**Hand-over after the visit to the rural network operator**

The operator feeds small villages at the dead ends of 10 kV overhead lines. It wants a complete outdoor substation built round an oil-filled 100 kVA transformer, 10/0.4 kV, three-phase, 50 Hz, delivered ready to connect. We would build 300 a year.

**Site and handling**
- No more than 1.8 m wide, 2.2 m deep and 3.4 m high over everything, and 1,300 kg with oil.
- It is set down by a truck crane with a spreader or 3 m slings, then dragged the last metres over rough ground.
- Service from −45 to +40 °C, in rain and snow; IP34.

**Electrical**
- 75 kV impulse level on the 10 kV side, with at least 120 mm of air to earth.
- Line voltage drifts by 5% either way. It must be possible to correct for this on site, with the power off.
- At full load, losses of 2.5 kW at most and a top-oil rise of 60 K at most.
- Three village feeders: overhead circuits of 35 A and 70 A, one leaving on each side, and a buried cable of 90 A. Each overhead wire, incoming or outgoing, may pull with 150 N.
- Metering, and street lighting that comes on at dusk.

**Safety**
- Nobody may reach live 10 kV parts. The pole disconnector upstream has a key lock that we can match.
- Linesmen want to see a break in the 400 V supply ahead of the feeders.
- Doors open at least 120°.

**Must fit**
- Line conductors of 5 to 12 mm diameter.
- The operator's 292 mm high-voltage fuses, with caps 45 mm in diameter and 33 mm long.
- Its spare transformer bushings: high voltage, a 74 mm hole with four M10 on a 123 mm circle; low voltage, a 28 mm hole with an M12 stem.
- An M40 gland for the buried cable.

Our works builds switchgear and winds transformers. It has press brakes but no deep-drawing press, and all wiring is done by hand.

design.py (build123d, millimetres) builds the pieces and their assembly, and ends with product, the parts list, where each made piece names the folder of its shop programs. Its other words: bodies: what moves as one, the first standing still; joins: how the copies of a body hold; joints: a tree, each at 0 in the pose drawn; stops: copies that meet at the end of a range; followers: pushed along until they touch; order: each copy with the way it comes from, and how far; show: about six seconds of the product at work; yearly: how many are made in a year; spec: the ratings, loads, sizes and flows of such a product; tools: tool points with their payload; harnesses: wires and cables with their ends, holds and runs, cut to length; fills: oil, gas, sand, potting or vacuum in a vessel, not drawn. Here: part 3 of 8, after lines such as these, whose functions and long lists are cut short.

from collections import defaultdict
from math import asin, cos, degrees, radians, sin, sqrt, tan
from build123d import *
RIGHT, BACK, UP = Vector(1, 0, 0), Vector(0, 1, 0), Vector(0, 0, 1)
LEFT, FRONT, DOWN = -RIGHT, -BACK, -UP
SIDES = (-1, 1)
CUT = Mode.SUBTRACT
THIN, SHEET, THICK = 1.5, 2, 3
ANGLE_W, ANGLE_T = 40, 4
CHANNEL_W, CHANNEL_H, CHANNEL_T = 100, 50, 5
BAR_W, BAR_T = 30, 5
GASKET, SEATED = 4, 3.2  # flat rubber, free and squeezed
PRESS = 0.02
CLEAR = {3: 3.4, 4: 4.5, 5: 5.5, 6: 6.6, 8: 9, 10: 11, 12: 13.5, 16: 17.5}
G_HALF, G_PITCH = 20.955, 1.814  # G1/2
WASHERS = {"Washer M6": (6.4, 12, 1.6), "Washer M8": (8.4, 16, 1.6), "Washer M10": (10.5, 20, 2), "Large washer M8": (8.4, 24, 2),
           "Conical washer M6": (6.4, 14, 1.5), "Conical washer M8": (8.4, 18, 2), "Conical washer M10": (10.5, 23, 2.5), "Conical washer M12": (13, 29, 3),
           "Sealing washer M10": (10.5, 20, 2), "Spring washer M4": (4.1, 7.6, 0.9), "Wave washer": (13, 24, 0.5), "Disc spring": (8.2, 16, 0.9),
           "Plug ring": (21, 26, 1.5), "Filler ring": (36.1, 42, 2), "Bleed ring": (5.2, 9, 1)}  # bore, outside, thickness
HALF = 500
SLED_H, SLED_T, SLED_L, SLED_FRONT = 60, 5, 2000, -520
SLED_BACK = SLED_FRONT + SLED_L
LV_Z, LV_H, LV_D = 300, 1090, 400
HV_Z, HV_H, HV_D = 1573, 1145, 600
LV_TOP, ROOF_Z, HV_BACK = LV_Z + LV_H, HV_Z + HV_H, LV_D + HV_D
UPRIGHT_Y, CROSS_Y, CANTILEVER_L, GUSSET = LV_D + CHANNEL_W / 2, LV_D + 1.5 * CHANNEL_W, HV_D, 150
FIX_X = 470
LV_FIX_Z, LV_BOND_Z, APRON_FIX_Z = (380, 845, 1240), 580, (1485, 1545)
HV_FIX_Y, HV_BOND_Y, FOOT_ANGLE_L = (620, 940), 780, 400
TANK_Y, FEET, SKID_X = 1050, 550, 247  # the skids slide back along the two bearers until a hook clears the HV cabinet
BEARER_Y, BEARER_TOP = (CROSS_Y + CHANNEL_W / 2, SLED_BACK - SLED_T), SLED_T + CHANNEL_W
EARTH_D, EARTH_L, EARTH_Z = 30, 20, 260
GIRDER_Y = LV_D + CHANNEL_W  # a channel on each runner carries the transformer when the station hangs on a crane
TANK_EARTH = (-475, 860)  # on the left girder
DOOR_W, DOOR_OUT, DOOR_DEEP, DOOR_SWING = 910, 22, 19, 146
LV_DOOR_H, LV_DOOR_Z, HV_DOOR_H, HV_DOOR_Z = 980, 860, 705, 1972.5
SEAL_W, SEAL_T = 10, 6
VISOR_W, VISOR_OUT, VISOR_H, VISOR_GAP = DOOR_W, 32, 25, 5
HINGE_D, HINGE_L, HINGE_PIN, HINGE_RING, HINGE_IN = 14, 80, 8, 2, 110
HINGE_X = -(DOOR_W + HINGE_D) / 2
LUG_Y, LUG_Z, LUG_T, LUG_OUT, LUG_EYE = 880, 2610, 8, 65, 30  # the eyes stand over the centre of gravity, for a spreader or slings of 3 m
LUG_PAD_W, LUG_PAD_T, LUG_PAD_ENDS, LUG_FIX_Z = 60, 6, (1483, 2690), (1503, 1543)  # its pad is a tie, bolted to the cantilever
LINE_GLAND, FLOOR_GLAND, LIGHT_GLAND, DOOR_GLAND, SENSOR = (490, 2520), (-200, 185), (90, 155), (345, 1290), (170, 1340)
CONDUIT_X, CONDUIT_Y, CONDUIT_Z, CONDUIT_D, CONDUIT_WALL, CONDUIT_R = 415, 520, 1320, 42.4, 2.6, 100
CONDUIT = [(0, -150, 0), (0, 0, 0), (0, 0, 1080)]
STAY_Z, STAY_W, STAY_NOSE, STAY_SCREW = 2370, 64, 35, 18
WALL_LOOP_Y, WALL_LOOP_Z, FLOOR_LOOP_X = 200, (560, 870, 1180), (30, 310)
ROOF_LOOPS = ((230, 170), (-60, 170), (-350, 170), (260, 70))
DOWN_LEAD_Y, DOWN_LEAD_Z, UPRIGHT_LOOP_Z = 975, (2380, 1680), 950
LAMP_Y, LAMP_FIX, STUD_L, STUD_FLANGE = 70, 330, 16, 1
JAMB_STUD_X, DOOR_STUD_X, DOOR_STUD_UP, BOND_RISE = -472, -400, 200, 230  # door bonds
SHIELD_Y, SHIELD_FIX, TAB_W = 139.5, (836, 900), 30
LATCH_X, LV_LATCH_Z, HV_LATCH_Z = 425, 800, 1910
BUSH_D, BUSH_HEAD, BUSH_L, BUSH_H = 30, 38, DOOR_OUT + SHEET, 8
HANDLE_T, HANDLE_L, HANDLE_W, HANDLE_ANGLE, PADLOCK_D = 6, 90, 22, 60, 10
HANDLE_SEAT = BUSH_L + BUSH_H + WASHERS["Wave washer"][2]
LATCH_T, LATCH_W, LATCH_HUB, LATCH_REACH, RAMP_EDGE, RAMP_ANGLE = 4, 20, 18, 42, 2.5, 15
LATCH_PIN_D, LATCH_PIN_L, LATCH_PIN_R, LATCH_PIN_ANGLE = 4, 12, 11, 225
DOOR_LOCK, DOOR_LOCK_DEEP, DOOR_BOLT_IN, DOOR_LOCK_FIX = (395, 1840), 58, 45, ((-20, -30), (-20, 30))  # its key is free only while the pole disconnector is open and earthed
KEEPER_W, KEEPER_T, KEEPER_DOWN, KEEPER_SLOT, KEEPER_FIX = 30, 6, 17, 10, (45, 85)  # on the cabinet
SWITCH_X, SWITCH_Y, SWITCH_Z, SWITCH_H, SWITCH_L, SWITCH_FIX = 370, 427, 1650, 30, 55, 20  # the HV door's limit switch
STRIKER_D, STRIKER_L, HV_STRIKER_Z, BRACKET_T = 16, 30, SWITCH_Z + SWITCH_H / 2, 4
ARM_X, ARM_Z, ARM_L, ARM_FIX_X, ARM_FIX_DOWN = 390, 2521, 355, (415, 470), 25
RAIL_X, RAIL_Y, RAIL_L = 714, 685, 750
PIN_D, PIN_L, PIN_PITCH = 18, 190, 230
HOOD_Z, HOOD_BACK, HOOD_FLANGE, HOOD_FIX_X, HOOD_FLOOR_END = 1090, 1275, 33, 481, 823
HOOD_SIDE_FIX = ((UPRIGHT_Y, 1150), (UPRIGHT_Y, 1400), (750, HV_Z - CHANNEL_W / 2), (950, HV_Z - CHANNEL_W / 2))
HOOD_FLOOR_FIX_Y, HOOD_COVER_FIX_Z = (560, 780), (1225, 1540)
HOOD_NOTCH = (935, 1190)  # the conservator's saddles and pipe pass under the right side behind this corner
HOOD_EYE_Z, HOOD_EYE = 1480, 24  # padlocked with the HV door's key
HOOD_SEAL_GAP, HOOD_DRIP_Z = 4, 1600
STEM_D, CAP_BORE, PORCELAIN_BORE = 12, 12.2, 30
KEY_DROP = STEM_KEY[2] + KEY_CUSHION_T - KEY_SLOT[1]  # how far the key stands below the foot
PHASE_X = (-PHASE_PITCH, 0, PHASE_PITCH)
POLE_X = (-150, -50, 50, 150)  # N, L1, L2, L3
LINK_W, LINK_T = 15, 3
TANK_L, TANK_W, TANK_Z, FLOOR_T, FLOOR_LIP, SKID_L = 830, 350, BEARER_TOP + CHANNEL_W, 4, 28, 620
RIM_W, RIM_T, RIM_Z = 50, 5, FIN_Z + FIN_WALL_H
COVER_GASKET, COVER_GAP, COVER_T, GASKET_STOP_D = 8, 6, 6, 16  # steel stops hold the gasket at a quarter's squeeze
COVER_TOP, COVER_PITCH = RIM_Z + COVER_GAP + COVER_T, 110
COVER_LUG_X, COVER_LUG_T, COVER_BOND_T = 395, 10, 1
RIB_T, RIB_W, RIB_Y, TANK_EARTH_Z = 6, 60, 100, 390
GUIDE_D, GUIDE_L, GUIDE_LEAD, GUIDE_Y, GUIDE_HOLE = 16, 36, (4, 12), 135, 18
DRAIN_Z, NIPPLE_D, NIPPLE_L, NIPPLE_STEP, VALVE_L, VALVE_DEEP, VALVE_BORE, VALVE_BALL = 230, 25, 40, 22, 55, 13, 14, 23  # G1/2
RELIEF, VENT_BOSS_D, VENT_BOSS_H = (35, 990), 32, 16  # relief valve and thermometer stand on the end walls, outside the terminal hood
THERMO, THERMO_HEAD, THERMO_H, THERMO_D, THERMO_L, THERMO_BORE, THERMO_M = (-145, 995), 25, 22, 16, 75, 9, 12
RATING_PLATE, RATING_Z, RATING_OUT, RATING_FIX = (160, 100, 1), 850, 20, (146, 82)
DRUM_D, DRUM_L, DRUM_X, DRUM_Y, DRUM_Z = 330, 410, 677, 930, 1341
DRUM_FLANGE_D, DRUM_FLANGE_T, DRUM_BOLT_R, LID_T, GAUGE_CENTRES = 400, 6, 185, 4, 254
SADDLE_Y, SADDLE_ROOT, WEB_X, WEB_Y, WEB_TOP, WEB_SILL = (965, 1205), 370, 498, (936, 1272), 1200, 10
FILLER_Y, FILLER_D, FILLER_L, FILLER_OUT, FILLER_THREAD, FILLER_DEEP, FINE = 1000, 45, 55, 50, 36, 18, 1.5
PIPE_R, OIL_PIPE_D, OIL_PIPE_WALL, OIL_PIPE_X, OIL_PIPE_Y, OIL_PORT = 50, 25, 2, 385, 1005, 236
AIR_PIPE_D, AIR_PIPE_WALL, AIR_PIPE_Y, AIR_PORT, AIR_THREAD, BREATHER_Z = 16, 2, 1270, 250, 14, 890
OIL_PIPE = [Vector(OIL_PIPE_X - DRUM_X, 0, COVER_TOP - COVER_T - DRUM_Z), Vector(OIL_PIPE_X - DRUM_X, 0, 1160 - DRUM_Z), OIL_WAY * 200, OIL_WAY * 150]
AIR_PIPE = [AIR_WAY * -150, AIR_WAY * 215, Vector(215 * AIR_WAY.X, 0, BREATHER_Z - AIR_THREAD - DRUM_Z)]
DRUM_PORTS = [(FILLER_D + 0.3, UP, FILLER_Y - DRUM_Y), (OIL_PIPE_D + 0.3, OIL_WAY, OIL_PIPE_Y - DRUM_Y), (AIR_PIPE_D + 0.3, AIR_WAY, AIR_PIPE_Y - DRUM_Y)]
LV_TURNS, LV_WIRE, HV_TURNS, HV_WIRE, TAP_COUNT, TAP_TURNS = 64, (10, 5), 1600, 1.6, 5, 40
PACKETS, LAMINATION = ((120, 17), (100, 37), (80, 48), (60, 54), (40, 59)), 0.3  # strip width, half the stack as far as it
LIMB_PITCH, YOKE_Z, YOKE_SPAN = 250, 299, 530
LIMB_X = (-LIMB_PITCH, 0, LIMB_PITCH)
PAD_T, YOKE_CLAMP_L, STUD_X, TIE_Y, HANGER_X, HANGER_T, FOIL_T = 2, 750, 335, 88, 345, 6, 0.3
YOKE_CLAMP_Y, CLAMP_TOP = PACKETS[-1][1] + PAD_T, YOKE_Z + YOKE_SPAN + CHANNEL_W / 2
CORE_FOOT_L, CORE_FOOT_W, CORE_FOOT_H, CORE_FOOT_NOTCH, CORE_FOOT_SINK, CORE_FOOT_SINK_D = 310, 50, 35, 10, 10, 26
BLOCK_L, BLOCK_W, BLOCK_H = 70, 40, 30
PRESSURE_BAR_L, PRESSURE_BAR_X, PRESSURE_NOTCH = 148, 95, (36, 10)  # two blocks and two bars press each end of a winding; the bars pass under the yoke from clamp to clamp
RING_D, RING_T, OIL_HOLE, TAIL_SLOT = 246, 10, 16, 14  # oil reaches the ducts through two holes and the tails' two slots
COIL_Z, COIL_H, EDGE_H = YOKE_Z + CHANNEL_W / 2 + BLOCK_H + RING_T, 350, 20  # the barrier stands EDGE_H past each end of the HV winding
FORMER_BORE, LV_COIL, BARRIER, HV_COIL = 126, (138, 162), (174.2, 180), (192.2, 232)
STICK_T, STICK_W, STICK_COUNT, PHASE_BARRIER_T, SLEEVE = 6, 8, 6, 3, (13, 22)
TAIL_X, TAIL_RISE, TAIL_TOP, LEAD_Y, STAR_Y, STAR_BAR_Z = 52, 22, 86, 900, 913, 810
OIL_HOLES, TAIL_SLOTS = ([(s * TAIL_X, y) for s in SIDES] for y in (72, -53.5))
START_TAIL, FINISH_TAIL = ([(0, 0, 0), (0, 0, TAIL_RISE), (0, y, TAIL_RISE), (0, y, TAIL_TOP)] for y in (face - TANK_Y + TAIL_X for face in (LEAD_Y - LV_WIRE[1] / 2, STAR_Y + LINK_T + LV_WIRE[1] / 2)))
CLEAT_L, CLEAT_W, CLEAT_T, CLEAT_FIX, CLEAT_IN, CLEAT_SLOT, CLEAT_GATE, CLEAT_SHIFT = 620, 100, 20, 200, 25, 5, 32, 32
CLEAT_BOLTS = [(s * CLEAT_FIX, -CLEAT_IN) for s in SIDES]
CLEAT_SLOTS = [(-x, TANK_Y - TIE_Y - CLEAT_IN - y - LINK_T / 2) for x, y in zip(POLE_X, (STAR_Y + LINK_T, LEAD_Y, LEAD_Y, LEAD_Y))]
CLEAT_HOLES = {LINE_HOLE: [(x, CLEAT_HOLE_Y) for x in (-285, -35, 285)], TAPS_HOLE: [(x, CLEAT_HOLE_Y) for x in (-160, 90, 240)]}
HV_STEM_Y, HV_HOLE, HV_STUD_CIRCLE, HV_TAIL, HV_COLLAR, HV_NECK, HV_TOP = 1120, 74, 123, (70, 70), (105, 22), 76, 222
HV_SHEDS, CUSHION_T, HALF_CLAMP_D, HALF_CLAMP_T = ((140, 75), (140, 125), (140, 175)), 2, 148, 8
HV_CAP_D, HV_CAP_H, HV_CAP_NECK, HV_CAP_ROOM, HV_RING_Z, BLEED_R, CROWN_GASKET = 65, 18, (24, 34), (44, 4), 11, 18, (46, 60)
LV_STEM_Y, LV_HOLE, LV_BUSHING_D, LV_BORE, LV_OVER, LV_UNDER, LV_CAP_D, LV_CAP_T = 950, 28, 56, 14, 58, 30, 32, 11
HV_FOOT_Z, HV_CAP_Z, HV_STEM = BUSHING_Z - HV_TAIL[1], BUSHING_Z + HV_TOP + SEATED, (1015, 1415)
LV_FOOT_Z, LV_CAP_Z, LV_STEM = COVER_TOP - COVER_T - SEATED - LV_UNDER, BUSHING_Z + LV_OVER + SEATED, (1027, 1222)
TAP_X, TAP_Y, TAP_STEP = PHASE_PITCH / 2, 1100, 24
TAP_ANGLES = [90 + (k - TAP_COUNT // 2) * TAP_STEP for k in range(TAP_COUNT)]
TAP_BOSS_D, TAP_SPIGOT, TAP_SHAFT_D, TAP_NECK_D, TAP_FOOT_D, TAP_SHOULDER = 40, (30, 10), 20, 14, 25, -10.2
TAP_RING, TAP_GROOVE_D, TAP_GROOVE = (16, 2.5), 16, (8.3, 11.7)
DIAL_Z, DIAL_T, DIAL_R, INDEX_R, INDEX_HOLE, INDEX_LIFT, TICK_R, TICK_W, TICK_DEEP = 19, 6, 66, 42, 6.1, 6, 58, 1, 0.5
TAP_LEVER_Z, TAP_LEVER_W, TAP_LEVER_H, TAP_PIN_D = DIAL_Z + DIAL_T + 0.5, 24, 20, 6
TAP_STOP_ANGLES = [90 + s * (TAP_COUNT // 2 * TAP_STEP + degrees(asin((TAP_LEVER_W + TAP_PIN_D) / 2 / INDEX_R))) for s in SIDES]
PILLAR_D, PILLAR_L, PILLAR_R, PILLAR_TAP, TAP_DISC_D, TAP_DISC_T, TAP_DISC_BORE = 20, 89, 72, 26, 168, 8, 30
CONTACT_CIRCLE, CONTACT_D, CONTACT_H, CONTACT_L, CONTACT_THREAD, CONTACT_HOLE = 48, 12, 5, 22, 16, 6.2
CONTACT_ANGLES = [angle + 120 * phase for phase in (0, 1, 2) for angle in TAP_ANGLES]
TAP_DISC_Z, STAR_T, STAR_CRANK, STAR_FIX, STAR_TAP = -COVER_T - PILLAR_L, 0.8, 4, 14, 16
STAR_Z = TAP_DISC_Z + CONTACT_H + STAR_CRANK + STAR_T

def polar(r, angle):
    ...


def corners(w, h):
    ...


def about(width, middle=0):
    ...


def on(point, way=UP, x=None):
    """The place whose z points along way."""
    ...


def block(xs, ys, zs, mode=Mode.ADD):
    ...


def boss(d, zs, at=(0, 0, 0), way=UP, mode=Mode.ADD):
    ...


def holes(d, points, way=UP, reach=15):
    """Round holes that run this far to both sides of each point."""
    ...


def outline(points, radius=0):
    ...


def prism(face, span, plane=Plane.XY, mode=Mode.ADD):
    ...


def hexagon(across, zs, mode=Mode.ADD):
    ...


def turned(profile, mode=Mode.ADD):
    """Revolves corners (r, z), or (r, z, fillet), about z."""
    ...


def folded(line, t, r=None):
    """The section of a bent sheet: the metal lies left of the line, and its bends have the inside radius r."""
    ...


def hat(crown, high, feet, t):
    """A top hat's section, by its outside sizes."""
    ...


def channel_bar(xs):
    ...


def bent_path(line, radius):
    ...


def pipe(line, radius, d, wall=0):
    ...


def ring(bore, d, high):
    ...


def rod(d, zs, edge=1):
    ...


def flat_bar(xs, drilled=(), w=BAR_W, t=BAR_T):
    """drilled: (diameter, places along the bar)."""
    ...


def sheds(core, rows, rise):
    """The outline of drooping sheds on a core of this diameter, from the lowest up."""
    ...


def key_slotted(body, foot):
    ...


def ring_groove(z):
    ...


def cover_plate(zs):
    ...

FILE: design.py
def make_tank_cover():
    with BuildPart() as part:
        cover_plate((-COVER_T, 0))
        holes(HV_HOLE, [(x, HV_STEM_Y - TANK_Y) for x in PHASE_X])
        holes(LV_HOLE, [(x, LV_STEM_Y - TANK_Y) for x in POLE_X])
        holes(TAP_SPIGOT[0] + 0.3, [(TAP_X, TAP_Y - TANK_Y)])
        holes(OIL_PIPE_D + 0.3, [(OIL_PIPE_X, OIL_PIPE_Y - TANK_Y)])
    return part.part


def make_cover_lug():
    with BuildPart() as part:
        prism(outline([(-35, 0), (35, 0), (35, 75), (-35, 75)]), about(COVER_LUG_T), Plane.XZ)
        fillet(part.edges().filter_by(Axis.Y).group_by(Axis.Z)[-1], 30)
        holes(LUG_EYE, [(0, 0, 42)], BACK)
    return part.part


def make_cover_bond():
    low, out = RIM_Z - RIM_T - COVER_TOP, RIM_W / 2 + 4
    with BuildPart() as part:
        prism(folded([(-13, 0), (out, 0), (out, low), (-13, low)], COVER_BOND_T, 3), about(24), Plane.YZ)
        holes(CLEAR[10], [(0, 0)], reach=30)
    return part.part


def make_drain_nipple():
    with BuildPart() as part:
        turned([(VALVE_BORE / 2, 0), (NIPPLE_D / 2, 0), (NIPPLE_D / 2, NIPPLE_STEP), (G_HALF / 2, NIPPLE_STEP), (G_HALF / 2, NIPPLE_L - 1), (G_HALF / 2 - 1, NIPPLE_L), (VALVE_BORE / 2, NIPPLE_L)])
    return part.part


def make_drain_valve():
    with BuildPart() as part:
        prism(outline([polar(15, 60 * k) for k in range(6)]), about(VALVE_L), Plane.YZ)
        boss(31, about(26), way=RIGHT)
        boss(16, (0, 26))
        Sphere(VALVE_BALL / 2 + 0.04, mode=CUT)
        boss(8.08, (0, 26), mode=CUT)
        holes(VALVE_BORE, [(0, 0)], RIGHT, VALVE_L)
        holes(G_HALF, [(x, 0) for x in about(VALVE_L)], RIGHT, VALVE_DEEP)
    return part.part


def make_drain_lever():
    with BuildPart() as part:
        Sphere(VALVE_BALL / 2)
        boss(8, (0, 33))
        block((-9, 85), about(16), (28, 31))
        holes(VALVE_BORE, [(0, 0)], RIGHT)
    return part.part


def screw_plug(d, length, head, key):
    with BuildPart() as part:
        boss(d, (-length, 0))
        boss(head, (0, 4))
        hexagon(key, (-5, 4), CUT)
    return part.part


def make_vent_boss():
    return ring(G_HALF, VENT_BOSS_D, VENT_BOSS_H)


def make_relief_valve():
    with BuildPart() as part:
        turned([(6, -14), (G_HALF / 2, -14), (G_HALF / 2, 0), (13, 0), (13, 14), (17, 14), (17, 48, 4), (0, 48), (0, 10), (6, 10)])
        hexagon(27, (0, 10))
        boss(16, (0, 28), (0, 0, 28), FRONT)  # spout
        boss(12, (18, 28), (0, 0, 28), FRONT, CUT)
    return part.part


def make_thermometer_pocket():
    with BuildPart() as part:
        boss(THERMO_D, (-THERMO_L, 0))
        boss(THERMO_HEAD, (0, THERMO_H))
        chamfer(part.edges().filter_by(GeomType.CIRCLE).sort_by(Axis.Z)[::3], 1)
        boss(THERMO_BORE, (6 - THERMO_L, THERMO_H), mode=CUT)
        boss(THERMO_M, (THERMO_H - 15, THERMO_H), mode=CUT)
        boss(10.2, (THERMO_H - 18.5, THERMO_H), mode=CUT)
    return part.part


def make_thermometer():
    with BuildPart() as part:
        turned([(0, -85), (4, -85), (4, -10), (THERMO_M / 2, -10), (THERMO_M / 2, 16), (31.5, 16), (31.5, 30, 2), (28, 30), (28, 28), (0, 28)])
        hexagon(19, (0, 8))
    return part.part


def make_plate_bracket():
    with BuildPart() as part:
        prism(hat(RATING_PLATE[1] + 8, RATING_OUT, RATING_PLATE[1] + 44, SHEET), about(RATING_PLATE[0]), Plane.YZ)
        holes(3.1, corners(*RATING_FIX), reach=RATING_OUT)
    return part.part


def make_rating_plate():
    with BuildPart() as part:
        with BuildSketch():
            RectangleRounded(*RATING_PLATE[:2], 4)
        extrude(amount=RATING_PLATE[2])
        holes(3.1, corners(*RATING_FIX))
    return part.part


# ======== Conservator

def make_drum_shell():
    with BuildPart() as part:
        boss(DRUM_D, (0, DRUM_L), way=BACK)
        boss(DRUM_D - 2 * SHEET, (0, DRUM_L), way=BACK, mode=CUT)
        for d, way, y in DRUM_PORTS:
            holes(d, [way * DRUM_D / 2 + BACK * y], way)
    return part.part


def make_drum_head():
    with BuildPart() as part:
        boss(DRUM_D - 2 * SHEET - 0.2, (0, THICK))
    return part.part


def drum_bolts():
    return [polar(DRUM_BOLT_R, 15 + 30 * k) for k in range(12)]


def drum_plate(t, d, openings):
    with BuildPart() as part:
        boss(DRUM_FLANGE_D, (0, t))
        holes(d, openings)
        holes(CLEAR[8], drum_bolts())
    return part.part


def make_drum_flange():
    return drum_plate(DRUM_FLANGE_T, DRUM_D + 0.2, [(0, 0)])


def make_drum_gasket():
    return drum_plate(GASKET, DRUM_D, [(0, 0)])


def make_drum_lid():
    return drum_plate(LID_T, CAP_BORE, [(0, y) for y in about(GAUGE_CENTRES)])


def make_drum_saddle():
    """The hood's right side passes through the gap in its back."""
    cradle = [(DRUM_X + x, DRUM_Z + z) for x, z in (polar(DRUM_D / 2 + 25, 292), polar(DRUM_D / 2 - 40, 292), polar(DRUM_D / 2 - 40, 222), polar(DRUM_D / 2 + 10, 222))]
    back = [(520, HOOD_NOTCH[1] - 10), (WEB_X, HOOD_NOTCH[1] - 10), (WEB_X, WEB_TOP), (WEB_X - 15, WEB_TOP), (SADDLE_ROOT, COVER_TOP + 15), (SADDLE_ROOT, COVER_TOP),
            (TANK_L / 2 + RIM_W, COVER_TOP), (WEB_X - 15, COVER_TOP + WEB_SILL), (520, COVER_TOP + WEB_SILL)]
    with BuildPart() as part:
        prism(outline([(x - DRUM_X, z - DRUM_Z) for x, z in cradle + back]), about(RIB_T), Plane.XZ)
        holes(DRUM_D, [(0, 0)], BACK)
    return part.part


def make_saddle_web():
    """Shuts the hood round the saddles and the oil pipe."""
    low, high = OIL_PIPE[1:3]
    pipe_z = DRUM_Z + low.Z + (high.Z - low.Z) * (WEB_X - OIL_PIPE_X) / (high.X - low.X)
    with BuildPart() as part:
        prism(folded([(TANK_L / 2 + RIM_W - WEB_X, -2 * THICK), (0, -2 * THICK), (0, WEB_TOP - COVER_TOP)], THICK), [TANK_Y - y for y in WEB_Y], Plane.XZ)
        for y in SADDLE_Y:
            block((-THICK, 0), about(RIB_T + 0.3, y - TANK_Y), (WEB_SILL, WEB_TOP), CUT)
        holes(OIL_PIPE_D + 2, [(0, OIL_PIPE_Y - TANK_Y, round(pipe_z) - COVER_TOP)], RIGHT)
    return part.part


def make_filler_neck():
    with BuildPart() as part:
        add(ring(FILLER_THREAD, FILLER_D, FILLER_L))
        boss(FILLER_THREAD + 1, (FILLER_DEEP, FILLER_L), mode=CUT)
    return part.part


def make_oil_pipe():
    with BuildPart() as part:
        pipe(OIL_PIPE, PIPE_R, OIL_PIPE_D, OIL_PIPE_WALL)
    return part.part


def make_air_pipe():
    with BuildPart() as part:
        pipe(AIR_PIPE, PIPE_R, AIR_PIPE_D, AIR_PIPE_WALL)
    return part.part


def make_level_gauge():
    with BuildPart() as part:
        with BuildSketch():
            SlotCenterToCenter(GAUGE_CENTRES, 34, rotation=90)
        extrude(amount=24)
        block(about(14), about(GAUGE_CENTRES - 50), (22, 24), CUT)  # window
        for y in about(GAUGE_CENTRES):
            boss(12, (-21, 0), (0, y))
            boss(5, (-21, 14), (0, y), mode=CUT)
        boss(8, about(GAUGE_CENTRES), (0, 0, 12), BACK, CUT)
    return part.part


def make_breather():
    with BuildPart() as part:
        turned([(8, 0), (13, 0), (13, -18), (42, -22, 2), (42, -30), (6, -30), (6, -AIR_THREAD), (8, -AIR_THREAD)])
    return part.part


def make_breather_base():
    with BuildPart() as part:
        turned([(5, 0), (42, 0), (42, -10, 2), (7, -10), (7, -40), (5, -40)])
    return part.part


def make_breather_cup():
    with BuildPart() as part:
        turned([(0, -48), (23, -48), (23, -10), (25, -10), (25, -50, 3), (0, -50)])
        holes(4, [(0, 0, -16)], RIGHT, 30)
    return part.part


# ======== Core and windings

def stacked(strip):
    """Packets of strips; strip gives the corners of one from half its width."""
    for wide, half in PACKETS:
        prism(outline(strip(wide / 2)), about(2 * half), Plane.XZ)


def make_yoke():
    x = LIMB_PITCH
    with BuildPart() as part:
        stacked(lambda h: [(-x - h, -h), (x + h, -h), (x - h, h), (h, h), (0, 0), (-h, h), (h - x, h)])
    return part.part


def make_outer_limb():
    with BuildPart() as part:
        stacked(lambda h: [(h, -h), (h, YOKE_SPAN + h), (-h, YOKE_SPAN - h), (-h, h)])
    return part.part


def make_middle_limb():
    with BuildPart() as part:
        stacked(lambda h: [(0, 0), (h, h), (h, YOKE_SPAN - h), (0, YOKE_SPAN), (-h, YOKE_SPAN - h), (-h, h)])
    return part.part


def make_yoke_pad():
    return flat_bar(about(2 * LIMB_PITCH + PACKETS[0][0]), (), CHANNEL_W, PAD_T)


def yoke_clamp(*outer_holes):
    """Tie rods pass its flange toward the coils, on +y."""
    with BuildPart() as part:
        channel_bar(about(YOKE_CLAMP_L))
        holes(CLEAR[12], [(s * STUD_X, 0) for s in SIDES])
        holes(CLEAR[12], [(x, CHANNEL_W / 2, TIE_Y - YOKE_CLAMP_Y) for x in about(LIMB_PITCH)], BACK)
        holes(CLEAR[10], [(s * x, -CHANNEL_W / 2, TIE_Y - YOKE_CLAMP_Y) for s in SIDES for x in outer_holes], BACK)
    return part.part


def make_lower_yoke_clamp():
    return yoke_clamp(LIMB_PITCH)


def make_upper_yoke_clamp():
    return yoke_clamp(CLEAT_FIX, HANGER_X)


def make_core_foot():
    bolts = [(0, s * TIE_Y) for s in SIDES]
    with BuildPart() as part:
        block(about(CORE_FOOT_W), about(CORE_FOOT_L), (0, CORE_FOOT_H))
        block(about(CORE_FOOT_W), about(2 * YOKE_CLAMP_Y), (CORE_FOOT_H - CORE_FOOT_NOTCH, CORE_FOOT_H), CUT)
        holes(CLEAR[10], bolts, reach=CORE_FOOT_H)
        holes(CORE_FOOT_SINK_D, bolts, reach=CORE_FOOT_SINK)
        holes(GUIDE_HOLE, [(0, GUIDE_Y)], reach=CORE_FOOT_H)
    return part.part


def make_core_earth_strap():
    y = PACKETS[0][1] - TIE_Y
    with BuildPart() as part:
        prism(folded([(12, FOIL_T), (y, FOIL_T), (y, 1 - CLEAT_T)], FOIL_T, 1), about(24), Plane.YZ)
        holes(CLEAR[10], [(0, 0)])
    return part.part


def make_hanger():
    with BuildPart() as part:
        prism(folded([(-18, 0), (30, 0), (30, COVER_TOP - COVER_T - CLAMP_TOP)], HANGER_T), about(40), Plane.XZ)
        holes(CLEAR[10], [(0, 0)])
    return part.part


def make_rod_sleeve():
    return ring(*SLEEVE, YOKE_SPAN - CHANNEL_W - 2)


def make_phase_barrier():
    return flat_bar(about(2 * TIE_Y - SLEEVE[1] - 1), (), YOKE_SPAN - PACKETS[0][0], PHASE_BARRIER_T)


def make_coil_block():
    return flat_bar(about(BLOCK_L), (), BLOCK_W, BLOCK_H)


def make_pressure_bar():
    with BuildPart() as part:
        block(about(PRESSURE_BAR_L), about(BLOCK_W), (0, BLOCK_H))
        block(about(PRESSURE_NOTCH[0]), about(BLOCK_W), (BLOCK_H - PRESSURE_NOTCH[1], BLOCK_H), CUT)
    return part.part


def make_end_ring():
    with BuildPart() as part:
        add(ring(FORMER_BORE, RING_D, RING_T))
        holes(OIL_HOLE, OIL_HOLES)
        with BuildSketch():
            for x, y in TAIL_SLOTS:
                SlotCenterPoint((x, -RING_D / 2), (x, y), TAIL_SLOT)
        extrude(amount=RING_T, mode=CUT)
    return part.part


def make_coil_former():
    return ring(FORMER_BORE, LV_COIL[0], COIL_H)


def make_lv_coil():
    return ring(*LV_COIL, COIL_H)


def make_coil_barrier():
    return ring(*BARRIER, COIL_H)


def make_hv_coil():
    return ring(*HV_COIL, COIL_H - 2 * EDGE_H)


def make_edge_ring():
    return ring(*HV_COIL, EDGE_H)


def make_duct_stick():
    with BuildPart() as part:
        block((0, STICK_T), about(STICK_W), (0, COIL_H))
    return part.part


def tail(line):
    with BuildPart() as part:
        with BuildSketch():
            Rectangle(*LV_WIRE)
        sweep(path=bent_path(line, 1.5 * LV_WIRE[1]))
    return part.part


def make_start_tail():
    return tail(START_TAIL)


def make_finish_tail():
    return tail(FINISH_TAIL)


def make_star_bar():
    return flat_bar(about(2 * LIMB_PITCH + 20), (), BAR_W, LINK_T)


def lv_lead(pole, x, y):
    """From an eye under its bushing's key down to the height of the star bar, then across to x."""
    y, z, x = y - LV_STEM_Y, STAR_BAR_Z - LV_FOOT_Z + KEY_DROP, x - POLE_X[pole]
    with BuildPart() as part:
        prism(folded([(BAR_W / 2, 0), (y, 0), (y, z - BAR_W / 2)], LINK_T), about(BAR_W), Plane.YZ)
        block(about(abs(x) + 20, x / 2), (y, y + LINK_T), about(BAR_W, z))
        holes(CLEAR[12], [(0, 0)])
    return part.part


def make_neutral_lead():
    return lv_lead(0, POLE_X[0], STAR_Y + LINK_T)


def make_lead_l1():
    return lv_lead(1, LIMB_X[0] + TAIL_X, LEAD_Y)


def make_lead_l2():
    return lv_lead(2, LIMB_X[1] + TAIL_X, LEAD_Y)


def make_lead_l3():
    return lv_lead(3, LIMB_X[2] + TAIL_X, LEAD_Y)


def cleat_board():
    block(about(CLEAT_L), about(CLEAT_W), (0, CLEAT_T))
    holes(CLEAR[10], CLEAT_BOLTS, reach=CLEAT_T)


def make_lv_cleat():
    with BuildPart() as part:
        cleat_board()
        with BuildSketch():
            for x, y in CLEAT_SLOTS:
                with Locations((x - CLEAT_SHIFT, y - CLEAT_SLOT / 2)):
                    RectangleRounded(CLEAT_GATE, CLEAT_W, CLEAT_SLOT / 2, align=(Align.CENTER, Align.MIN))
                with Locations((x - CLEAT_SLOT, y)):
                    SlotCenterToCenter(BAR_W + 2 * CLEAT_SLOT, CLEAT_SLOT)
        extrude(amount=CLEAT_T, mode=CUT)
    return part.part


def make_hv_cleat():
    with BuildPart() as part:
        cleat_board()
        for d, places in CLEAT_HOLES.items():
            holes(d, places, reach=CLEAT_T)
    return part.part


# ======== Transformer bushings

def hv_studs():
    return [polar(HV_STUD_CIRCLE / 2, 45 + 90 * k) for k in range(4)]


def hv_porcelain_body():
    bore, (tail_d, under), (collar_d, collar_h), crown = PORCELAIN_BORE / 2, HV_TAIL, HV_COLLAR, CROWN_GASKET[1] / 2 + 3
    with BuildPart() as part:
        turned([(bore, -under), (tail_d / 2, -under), (tail_d / 2, 0), (collar_d / 2, 0), (collar_d / 2, collar_h), (HV_NECK / 2, collar_h, 2),
                *sheds(HV_NECK, HV_SHEDS, 28)[:-1], (crown, HV_TOP - 16, 6), (crown, HV_TOP), (bore, HV_TOP)])
    return part.part


def make_hv_porcelain():
    return key_slotted(hv_porcelain_body(), -HV_TAIL[1])


def make_hv_gasket():
    return ring(HV_TAIL[0], HV_COLLAR[0], GASKET)


def half_collar(d, t, studs=()):
    with BuildPart() as part:
        add(ring(HV_NECK + 5, d, t))
        block(about(d), (-d, 1), (0, t), CUT)
        for stud in studs:
            holes(CLEAR[10], [stud])
    return part.part


def make_collar_cushion():
    return half_collar(HV_COLLAR[0], CUSHION_T)


def make_collar_clamp():
    return half_collar(HALF_CLAMP_D, HALF_CLAMP_T, hv_studs()[:2])


def make_crown_gasket():
    return ring(*CROWN_GASKET, GASKET)


def make_hv_cap():
    with BuildPart() as part:
        boss(HV_CAP_D, (-SHEET, HV_CAP_H))
        boss(CROWN_GASKET[1], (-SHEET, 0), mode=CUT)
        fillet(part.edges().sort_by(Axis.Z)[-1], 6)
        boss(HV_CAP_NECK[0], (0, HV_CAP_NECK[1]))
        boss(HV_CAP_ROOM[0], (0, HV_CAP_ROOM[1]), mode=CUT)
        ring_groove(HV_RING_Z)
        holes(5, [(BLEED_R, 0)], reach=HV_CAP_H)
    return part.part


def make_hv_stem():
    return rod(STEM_D, (0, HV_STEM[1] - HV_STEM[0]))


def make_lv_upper_porcelain():
    bore, r = LV_BORE / 2, LV_BUSHING_D / 2
    with BuildPart() as part:
        turned([(bore, -24), (LV_HOLE / 2 - 1, -24), (LV_HOLE / 2 - 1, 0), (r, 0), (r, 14, 4), (20, 20, 3), (20, 28, 3), (r, 32, 3), (r, 42, 4), (LV_CAP_D / 2 + 1, LV_OVER), (bore, LV_OVER)])
    return part.part


def lv_lower_body():
    return ring(LV_HOLE, LV_BUSHING_D, LV_UNDER)


def make_lv_lower_porcelain():
    return key_slotted(lv_lower_body(), 0)


def make_stem_seal():
    return ring(STEM_D - 0.4, LV_CAP_D - 4, GASKET)


def make_lv_cap():
    return ring(CAP_BORE, LV_CAP_D, LV_CAP_T)


def make_lv_stem():
    return rod(STEM_D, (0, LV_STEM[1] - LV_STEM[0]))


# ======== Tap switch

def pillars():
    return [polar(PILLAR_R, 30 + 120 * k) for k in range(3)]


def make_tap_boss():
    bore, (spigot, under), top = TAP_SHAFT_D / 2, TAP_SPIGOT, DIAL_Z + DIAL_T
    with BuildPart() as part:
        turned([(bore, 2 - under), (bore + 0.7, -under), (spigot / 2, -under), (spigot / 2, 0), (TAP_BOSS_D / 2, 0), (TAP_BOSS_D / 2, DIAL_Z), (spigot / 2, DIAL_Z), (spigot / 2, top + 0.4), (bore, top + 0.4)])
    return part.part


def make_tap_dial():
    with BuildPart() as part:
        add(ring(TAP_SPIGOT[0] + 0.2, 2 * DIAL_R, DIAL_T))
        holes(INDEX_HOLE, [polar(INDEX_R, a) for a in TAP_ANGLES])
        holes(TAP_PIN_D - PRESS, [polar(INDEX_R, a) for a in TAP_STOP_ANGLES])
        with BuildSketch(Plane.XY.offset(DIAL_T)):
            for angle in TAP_ANGLES:
                SlotCenterPoint(polar(DIAL_R, angle), polar(TICK_R, angle), TICK_W)
        extrude(amount=-TICK_DEEP, mode=CUT)
    return part.part


def tap_shaft_body():
    journal, top = TAP_SHAFT_D / 2 - 0.05, TAP_LEVER_Z + TAP_LEVER_H
    groove = [(journal, TAP_GROOVE[0]), *[(TAP_GROOVE_D / 2, z) for z in TAP_GROOVE], (journal, TAP_GROOVE[1])]
    with BuildPart() as part:
        turned([(0, STAR_Z), (TAP_FOOT_D / 2, STAR_Z), (TAP_FOOT_D / 2, TAP_SHOULDER), (journal, TAP_SHOULDER), *groove, (journal, TAP_LEVER_Z),
                (TAP_NECK_D / 2 - 0.03, TAP_LEVER_Z), (TAP_NECK_D / 2 - 0.03, top), (0, top)])
    return part.part

def make_tap_shaft():
    with BuildPart() as part:
        add(tap_shaft_body())
        holes(4, [(0, 0, TAP_LEVER_Z + TAP_LEVER_H / 2)], RIGHT)
        holes(4, [(x, 0, STAR_Z) for x in about(STAR_FIX)], reach=STAR_TAP - 3)
        holes(3.3, [(x, 0, STAR_Z) for x in about(STAR_FIX)], reach=STAR_TAP - 1)
    return part.part


def make_tap_lever():
    flank = TAP_LEVER_W / 2 / sqrt(2)
    with BuildPart() as part:
        with BuildSketch():
            SlotCenterPoint((0, INDEX_R / 2), (0, 0), TAP_LEVER_W)
            Polygon((-flank, INDEX_R + flank), (flank, INDEX_R + flank), (0, INDEX_R + 2 * flank), align=None)  # pointer
        extrude(amount=TAP_LEVER_H)
        holes(TAP_NECK_D, [(0, 0)], reach=TAP_LEVER_H)
        holes(12, [(0, INDEX_R)], reach=TAP_LEVER_H)
        holes(4 - PRESS, [(0, 0, TAP_LEVER_H / 2)], RIGHT)
    return part.part


def make_index_body():
    with BuildPart() as part:
        boss(12, (-TAP_LEVER_H, 0))
        hexagon(14, (0, 6))
        holes(6.06, [(0, 0)], reach=TAP_LEVER_H)
    return part.part


def make_index_pin():
    with BuildPart() as part:
        turned([(0, -26), (2.4, -26), (3, -25.4), (3, 6), (7, 6), (7, 16), (12.5, 19), (12.5, 25, 3), (0, 25)])
    return part.part


def make_tap_pillar():
    with BuildPart() as part:
        boss(PILLAR_D, (0, PILLAR_L))
        holes(8, [(0, 0, 0), (0, 0, PILLAR_L)], reach=PILLAR_TAP - 2.5)
        holes(6.8, [(0, 0, 0), (0, 0, PILLAR_L)], reach=PILLAR_TAP)
    return part.part


def make_tap_disc():
    with BuildPart() as part:
        add(ring(TAP_DISC_BORE, TAP_DISC_D, TAP_DISC_T))
        holes(CONTACT_HOLE, [polar(CONTACT_CIRCLE, a) for a in CONTACT_ANGLES])
        holes(CLEAR[8], pillars())
    return part.part


def make_tap_contact():
    with BuildPart() as part:
        turned([(0, -CONTACT_L), (2.4, -CONTACT_L), (3, 0.6 - CONTACT_L), (3, 0), (CONTACT_D / 2, 0), (CONTACT_D / 2, CONTACT_H, 2.5), (0, CONTACT_H)])
    return part.part


def make_tap_star():
    """Three cranked arms join one tap of each phase into the star point."""
    with BuildPart() as part:
        prism(outline([polar(18, 60 * k) for k in range(6)]), (0, STAR_T))
        for k in range(3):
            prism(folded([(12, 0), (22, 0), (38, -STAR_CRANK), (CONTACT_CIRCLE + 6, -STAR_CRANK)], STAR_T, 2), about(10), Plane.YZ.rotated((0, 0, 120 * k)))
        holes(CLEAR[4], [(x, 0) for x in about(STAR_FIX)])
    return part.part


# ======== Where each copy goes, in the order of assembly

PLACES, JOINS, BODIES = defaultdict(list), [], defaultdict(list, frame=[])


def xyz(vector):
    return [round(v, 4) + 0.0 for v in Vector(vector)]


def join(kind, copies, *others):
    """Joins each copy to its partner in each of the other lists; a shorter list is shared out evenly."""
    for mates in others:
        count = max(len(copies), len(mates))
        JOINS.extend([copies[k * len(copies) // count], mates[k * len(mates) // count], kind] for k in range(count))


class Stage:
    """What is built on one bench. moves: the way out from the place, leg by leg."""

    def __init__(self, name, body=None):
        self.name, self.body, self.steps = name, body, []

    def new(self, piece, places, body=None):
        first = len(PLACES[piece]) + 1
        PLACES[piece] += [p if isinstance(p, Location) else Pos(Vector(p)) for p in (places if isinstance(places, list) else [places])]
        names = [f"{piece}-{n}" for n in range(first, len(PLACES[piece]) + 1)]
        if body or self.body:
            BODIES[body or self.body] += names
        return names

    def step(self, names, *moves, **more):
        way = {"path": [xyz(move) for move in moves]} if len(moves) > 1 else {"from": xyz(moves[0].normalized()), "travel": round(moves[0].length)} if moves else {}
        self.steps.append({"put": names, **way, **more})
        return names

    def put(self, piece, places, *moves, body=None, **more):
        return self.step(self.new(piece, places, body), *moves, **more)

    def fit(self, stage, *moves, **more):
        self.steps.append({"group": stage.name, "steps": stage.steps})
        self.step(["@" + stage.name], *moves, **more)

    def stack(self, points, way, *pieces, lift=30, then=()):
        """Washers, then a nut or a screw, piled on a face that looks along way. then: their further way out."""
        rise = 0
        for piece in pieces:
            shank = piece.rpartition("x")[2]
            names = self.put(piece, [on(Vector(p) + way * rise, way) for p in points], way * (int(shank) + 2 if shank.isdigit() else lift), *then)
            rise += WASHERS[piece][2] if piece in WASHERS else 0
        return names

    def bolt(self, points, way, grip, head, tail, heads=(), tails=(), lift=20):
        """Through bolts: head and tail name what is piled on each side of the grip; heads and tails are their further ways out."""
        names = self.stack(points, way, *head.split(", "), lift=20, then=heads)
        self.stack([Vector(p) - way * grip for p in points], -way, *tail.split(", "), lift=lift, then=tails)
        return names

    def clinch(self, m, points, way, sheet):
        join("press", self.put(f"Clinch nut M{m}", [on(p, way) for p in points], way * 10), sheet)


station = Stage("substation")

# ---- Sled and frame
runners = station.put("Runner", [on((s * (HALF + SLED_T), SLED_FRONT + SLED_L / 2, 0), x=BACK * s) for s in SIDES])
ends = [station.put("End member", on((0, y, 0), x=LEFT * s), BACK * 60 * s)[0] for s, y in zip(SIDES, (SLED_FRONT, SLED_BACK))]
girders = [station.put(f"{hand} girder", on((s * HALF, GIRDER_Y, SLED_T + CHANNEL_W / 2), LEFT * s), UP * 120)[0] for s, hand in zip(SIDES, ("Left", "Right"))]
cross = station.put("Cross member", on((0, CROSS_Y, SLED_T + CHANNEL_T + CHANNEL_H), DOWN), FRONT * 120, UP * 120)
bearers = station.put("Bearer", [on((s * SKID_X, BEARER_Y[0], SLED_T + CHANNEL_W / 2), RIGHT * s) for s in SIDES], UP * 120)
join("weld", runners, ends[:1], ends[1:], girders)
join("weld", girders + bearers, cross, ends[1:])
for s, hand, runner, side_beam in zip(SIDES, ("Left", "Right"), runners, girders):
    post = station.put(f"{hand} upright", on((s * HALF, UPRIGHT_Y, SLED_T), LEFT * s, UP), UP * 120)
    beam = station.put(f"{hand} cantilever", on((s * HALF, LV_D, HV_Z - CHANNEL_W / 2), LEFT * s), UP * 120)
    x = s * (HALF - CHANNEL_T / 2)
    join("weld", post, [runner, side_beam], beam)
    join("weld", station.put("Upright plate", on((s * (HALF - CHANNEL_T), UPRIGHT_Y, HOOD_Z), x=LEFT * s), LEFT * 60 * s), post)
    join("weld", station.put("Gusset", on((x, GIRDER_Y, BEARER_TOP), RIGHT), UP * 120), [side_beam], post)
    join("weld", station.put("Gusset", on((x, LV_D + CHANNEL_W, HV_Z - CHANNEL_W), LEFT), BACK * 60), beam, post)
join("weld", station.put("Earth boss", on((-HALF, UPRIGHT_Y, EARTH_Z), LEFT), LEFT * 60), ["Left upright-1"])
join("weld", station.put("Earth boss", (*TANK_EARTH, BEARER_TOP), UP * 120), girders[:1])
upright_loop = station.put("Tie loop", on((-HALF, UPRIGHT_Y, UPRIGHT_LOOP_Z), LEFT, UP), LEFT * 60)
join("weld", upright_loop, ["Left upright-1"])


def hinge_points(front, z, high):
    return [Vector(HINGE_X, front - HINGE_D / 2, h) for h in about(high - 2 * HINGE_IN, z)]


def jamb_stud(front, z, high):
    return Vector(JAMB_STUD_X, front + SHEET, z - high / 2 + DOOR_STUD_UP + BOND_RISE)


def door_stud(front, z, high):
    return Vector(DOOR_STUD_X, front - DOOR_OUT + SHEET, z - high / 2 + DOOR_STUD_UP)


def bond_stud(stage, point, sheet):
    join("weld", stage.put("Earth stud", on(point, BACK), BACK * 60), sheet)
    stage.stack([point + BACK * STUD_FLANGE], BACK, "Conical washer M6", "Nut M6")


def dress_front(stage, body, header, front, z, high, latch_z):
    """Visor, staple, hinge pins and bonding stud round a door's opening."""
    eye = polar(HANDLE_L, HANDLE_ANGLE)
    join("weld", stage.put("Visor", (0, front, z + high / 2 + VISOR_GAP), FRONT * 60), header)
    join("weld", stage.put("Padlock staple", on((LATCH_X + eye[0], front, latch_z + eye[1]), FRONT), FRONT * 60), body)
    join("weld", stage.put("Hinge pin half", hinge_points(front, z, high), FRONT * 60), body)
    stage.put("Hinge ring", [p + DOWN * HINGE_RING / 2 for p in hinge_points(front, z, high)], UP * 30, FRONT * 60)
    bond_stud(stage, jamb_stud(front, z, high), body)


def fit_gland(stage, piece, nut, point, way):
    stage.put(piece, on(point, way), way * 60)
    stage.put(nut, on(Vector(point) - way * SHEET, -way), way * -200)


def build_door(name, front, z, high, latch_z):
    door, latch = Stage(f"{name} door", f"{name} door"), Stage(f"{name} handle", f"{name} latch")
    leaf = door.put(f"{name} door", on((0, front - DOOR_OUT, z), BACK))
    inside = Vector(LATCH_X, front + SHEET, latch_z)
    bush = door.put("Latch bush", on(inside + FRONT * BUSH_L, FRONT), FRONT * 60)
    join("weld", bush + door.put("Hinge socket half", hinge_points(front, z, high), LEFT * 60), leaf)
    pin = on(inside + BACK * LATCH_T, FRONT) * Pos(*polar(LATCH_PIN_R, LATCH_PIN_ANGLE))
    join("press", door.put("Latch pin", pin, BACK * 60), bush)
    bond_stud(door, door_stud(front, z, high), leaf)
    spindle = latch.put("Latch spindle", on(inside, FRONT))
    join("weld", latch.put("Latch handle", on(inside + FRONT * HANDLE_SEAT, FRONT) * Rot(Z=HANDLE_ANGLE), FRONT * 60), spindle)
    latch.put("Wave washer", on(inside + FRONT * (BUSH_L + BUSH_H), FRONT), BACK * 60)
    door.fit(latch, FRONT * 80)
    return door, leaf


def hang_door(name, door, front, z, latch_z, *way_out):
    join("glue", door.put(f"{name} door seal", on((0, front - DOOR_OUT + SHEET, z), BACK), BACK * 80), [f"{name} door-1"])
    station.fit(door, UP * 31, FRONT * 100, turn={"at": [HINGE_X, front - HINGE_D / 2, latch_z], "axis": xyz(DOWN), "angle": 90})
    for piece, depth, way in (("Latch tongue", 0, FRONT), ("Washer M8", 0, BACK), ("Lock nut M8", WASHERS["Washer M8"][2], BACK)):
        station.put(piece, on((LATCH_X, front + SHEET + LATCH_T + depth, latch_z), way), BACK * 40, *way_out, body=f"{name} latch")


# ---- LV cabinet
LV_FRONT, HV_FRONT = (0, LV_DOOR_Z, LV_DOOR_H), (LV_D, HV_DOOR_Z, HV_DOOR_H)
lv_cabinet = Stage("LV cabinet")
lv_body = lv_cabinet.put("LV body", (0, 0, LV_Z))
wall_loops = {}
for s in SIDES:
    wall_loops[s] = lv_cabinet.put("Tie loop", [on((s * (HALF - SHEET), WALL_LOOP_Y, z), LEFT * s, UP) for z in WALL_LOOP_Z], LEFT * 300 * s)
    join("weld", wall_loops[s], lv_body)
    for up, z in zip(SIDES, about(SHIELD_FIX[1], LV_DOOR_Z)):
        tab = Stage(f"shield tab {len(PLACES['Shield tab']) + 1}")
        plate = tab.put("Shield tab", on((s * (HALF - SHEET), SHIELD_Y, z), BACK, LEFT * s))
        tab.clinch(6, [(s * SHIELD_FIX[0] / 2, SHIELD_Y + THICK, z)], BACK, plate)
        lv_cabinet.fit(tab, UP * 140 * up)
        join("weld", plate, lv_body)
floor, roof = Stage("LV floor"), Stage("LV roof")
lv_floor, lv_roof = floor.put("LV floor", (0, 0, LV_Z)), roof.put("LV roof", (0, 0, LV_Z))
floor_loops = floor.put("Tie loop", [(x, WALL_LOOP_Y, LV_Z + SHEET) for x in FLOOR_LOOP_X], UP * 100)
roof_loops = roof.put("Tie loop", [on((x, y, LV_TOP - SHEET), DOWN) for x, y in ROOF_LOOPS], DOWN * 60)
lamp_studs = [Vector(x, LAMP_Y, LV_TOP - SHEET) for x in about(LAMP_FIX)]
join("weld", floor_loops, lv_floor)
join("weld", roof_loops + roof.put("Lamp stud", [on(p, DOWN) for p in lamp_studs], DOWN * 60), lv_roof)
lv_cabinet.fit(floor, DOWN * 100)
lv_cabinet.fit(roof, UP * 60)
join("weld", lv_floor + lv_roof, lv_body)
dress_front(lv_cabinet, lv_body, lv_roof, *LV_FRONT, LV_LATCH_Z)
fit_gland(lv_cabinet, "Gland", "Gland nut", (*FLOOR_GLAND, LV_Z), DOWN)
fit_gland(lv_cabinet, "Small gland", "Small gland nut", (*LIGHT_GLAND, LV_Z), DOWN)
fit_gland(lv_cabinet, "Small gland", "Small gland nut", (DOOR_GLAND[0], LV_D, DOOR_GLAND[1]), BACK)
fit_gland(lv_cabinet, "Light sensor", "Small gland nut", (-HALF, *SENSOR), LEFT)
lv_cabinet.put("Grommet", [on((s * CONDUIT_X, LV_D, CONDUIT_Z), BACK) for s in SIDES], BACK * 60)
lv_cabinet.put("Cabinet lamp", on((0, LAMP_Y, LV_TOP - SHEET), DOWN), DOWN * 60, FRONT * 200)
lv_cabinet.stack([p + DOWN * 3 for p in lamp_studs], DOWN, "Flange nut M6")
station.fit(lv_cabinet, FRONT * 100)
for s in SIDES:
    for heights, nut in ((LV_FIX_Z, "Flange nut M10"), ([LV_BOND_Z], "Conical washer M10, Nut M10")):
        station.bolt([(s * FIX_X, LV_D - SHEET, z) for z in heights], FRONT, SHEET + CHANNEL_T, "Bolt M10x25", nut, (LEFT * 120 * s, UP * 30, FRONT * 400), (LEFT * 100 * s, BACK * 200))
conduits = station.put("Conduit", [(s * CONDUIT_X, CONDUIT_Y, CONDUIT_Z) for s in SIDES], BACK * 200)
join("press", station.put("Conduit bush", [on((s * CONDUIT_X, CONDUIT_Y + CONDUIT[0][1], CONDUIT_Z), FRONT) for s in SIDES], FRONT * 60, DOWN * 100, FRONT * 400), conduits)
station.put("Apron", (0, LV_D, LV_TOP), FRONT * 450)
for s in SIDES:
    station.bolt([(s * FIX_X, LV_D - SHEET, z) for z in APRON_FIX_Z], FRONT, SHEET + CHANNEL_T, "Flange bolt M8x20", "Flange nut M8", tails=(LEFT * 120 * s, BACK * 700))

# ---- HV cabinet
hv_cabinet = Stage("HV cabinet")
hv_body = hv_cabinet.put("HV body", (0, LV_D, HV_Z))
for s in SIDES:
    stay = Stage(f"conduit stay {len(PLACES['Conduit stay']) + 1}")
    plate = stay.put("Conduit stay", on((s * CONDUIT_X, CONDUIT_Y, STAY_Z), x=RIGHT * s))
    stay.clinch(6, [(s * (CONDUIT_X - STAY_NOSE + THICK), CONDUIT_Y, STAY_Z - STAY_SCREW)], RIGHT * s, plate)
    hv_cabinet.fit(stay, UP * 400)
    foot = hv_cabinet.put("Foot angle", on((s * (HALF - SHEET), HV_BOND_Y, HV_Z), x=BACK * s), DOWN * 60)
    join("weld", plate + foot, hv_body)
down_loops = hv_cabinet.put("Tie loop", [on((-HALF, DOWN_LEAD_Y, z), LEFT, UP) for z in DOWN_LEAD_Z], LEFT * 100)
sill, header = hv_cabinet.put("HV sill", (0, LV_D, HV_Z), FRONT * 60), hv_cabinet.put("HV header", (0, LV_D, HV_Z), FRONT * 60)
STRIKER = Vector(SWITCH_X, LV_D - DOOR_OUT + SHEET, HV_STRIKER_Z)
HV_LOCK = Vector(DOOR_LOCK[0], STRIKER.Y, DOOR_LOCK[1])
KEEPER = HV_LOCK + (0, DOOR_BOLT_IN, -KEEPER_DOWN)  # the middle of its eye
join("weld", hv_cabinet.put("Keeper bracket", KEEPER + DOWN * 1.5 * KEEPER_T, LEFT * 100, FRONT * 100), hv_body)
hv_roof = hv_cabinet.put("HV roof", on((0, LV_D + HV_D / 2, ROOF_Z), DOWN), UP * 60)
join("weld", down_loops + sill + header + hv_roof + hv_cabinet.put("Hood drip", on((0, HV_BACK, HOOD_DRIP_Z), x=LEFT), BACK * 60), hv_body)
for s in SIDES:
    pad = hv_cabinet.put("Lug pad", on((s * HALF, LUG_Y, LUG_PAD_ENDS[0]), RIGHT * s, UP), RIGHT * 60 * s)
    join("weld", pad, hv_body)
    join("weld", hv_cabinet.put("Cabinet lug", on((s * (HALF + LUG_PAD_T), LUG_Y, LUG_Z), x=RIGHT * s), RIGHT * 60 * s), pad, hv_roof)
join("weld", hv_cabinet.put("Door switch bracket", (SWITCH_X, LV_D + SHEET, SWITCH_Z), BACK * 60, DOWN * 100), sill)
dress_front(hv_cabinet, hv_body, header, *HV_FRONT, HV_LATCH_Z)
for s in SIDES:
    fit_gland(hv_cabinet, "Gland", "Gland nut", (s * HALF, *LINE_GLAND), RIGHT * s)
join("glue", hv_cabinet.put("Hood seal", on((0, HV_BACK, HV_Z + THIN + SEAL_W / 2), BACK), BACK * 60), hv_body)
hv_cabinet.step(hv_cabinet.new("Door switch", (SWITCH_X, SWITCH_Y, SWITCH_Z)) + hv_cabinet.new("Door switch plunger", on(STRIKER + BACK * STRIKER_L, BACK), "door switch plunger"), FRONT * 150)
hv_cabinet.stack([(x, SWITCH_Y, SWITCH_Z + SWITCH_H) for x in about(SWITCH_FIX, SWITCH_X)], UP, "Screw M4x35")
hv_cabinet.put("Small gland", on((SWITCH_X, SWITCH_Y + SWITCH_L, HV_STRIKER_Z), BACK), BACK * 60)
station.fit(hv_cabinet, UP * 900)
for s in SIDES:
    for depths, nut in ((HV_FIX_Y, "Flange nut M10"), ([HV_BOND_Y], "Conical washer M10, Nut M10")):
        station.bolt([(s * FIX_X, y, HV_Z + ANGLE_T) for y in depths], UP, ANGLE_T + CHANNEL_T, "Bolt M10x25", nut, (LEFT * 120 * s, DOWN * 200), [LEFT * 120 * s])
    station.bolt([(s * (HALF + LUG_PAD_T), LUG_Y, z) for z in LUG_FIX_Z], RIGHT * s, LUG_PAD_T + CHANNEL_T, "Bolt M10x25", "Flange nut M10", lift=200)
join("press", station.put("Conduit bush", [(s * CONDUIT_X, CONDUIT_Y, CONDUIT_Z + CONDUIT[-1][2]) for s in SIDES], UP * 30, BACK * 150, DOWN * 1050), conduits)

# ---- Line brackets and the hood's sides
for s, hand, other in zip(SIDES, ("Left", "Right"), ("Right", "Left")):
    grip = Stage(f"{hand.lower()} conduit's set screw with its lock nut")
    for piece, reach, *way_out in (("Bolt M6x25", CONDUIT_D / 2 + 25), ("Nut M6", STAY_NOSE, RIGHT * 30 * s)):
        grip.put(piece, on((s * (CONDUIT_X - reach), CONDUIT_Y, STAY_Z - STAY_SCREW), LEFT * s), *way_out)
    station.fit(grip, LEFT * 120 * s, DOWN * 300, FRONT * 300)
    bracket = Stage(f"{hand.lower()} line bracket")
    rail = bracket.put("Pin rail", on((s * RAIL_X, RAIL_Y, ARM_Z), x=FRONT * s))
    arms = bracket.put(f"{hand} arm", on((s * ARM_X, LV_D, ARM_Z), DOWN), DOWN * 60) + bracket.put(f"{other} arm", on((s * ARM_X, HV_BACK, ARM_Z), DOWN, LEFT), DOWN * 60)
    pins = bracket.put("Insulator pin", [(s * (RAIL_X + ANGLE_T + PIN_D / 2), RAIL_Y + (k - 1.5) * PIN_PITCH, ARM_Z + ANGLE_T) for k in range(4)], UP * 60)
    join("weld", arms + pins, rail)
    station.fit(bracket, RIGHT * 200 * s)
    for y, way in ((LV_D - ANGLE_T, FRONT), (HV_BACK + ANGLE_T, BACK)):
        station.bolt([(s * x, y, ARM_Z - ARM_FIX_DOWN) for x in ARM_FIX_X], way, ANGLE_T + SHEET, "Bolt M10x20", "Flange nut M10", tails=(LEFT * 200 * s, way * -80, DOWN * 1000))
    hood = Stage(f"{hand.lower()} hood side")
    sheet = hood.put(f"{hand} hood side", (s * HALF, LV_D, HOOD_Z))
    join("weld", hood.put("Hood eye", (s * HOOD_FIX_X, HOOD_BACK - THIN, HOOD_EYE_Z), BACK * 60), sheet)
    hood.clinch(6, [(s * HOOD_FIX_X, HOOD_BACK - 2 * THIN, z) for z in HOOD_COVER_FIX_Z], FRONT, sheet)
    station.fit(hood, RIGHT * 60 * s)
    station.bolt([(s * (HALF + THIN), y, z) for y, z in HOOD_SIDE_FIX], RIGHT * s, THIN + CHANNEL_T, "Flange bolt M8x20", "Flange nut M8", lift=200)
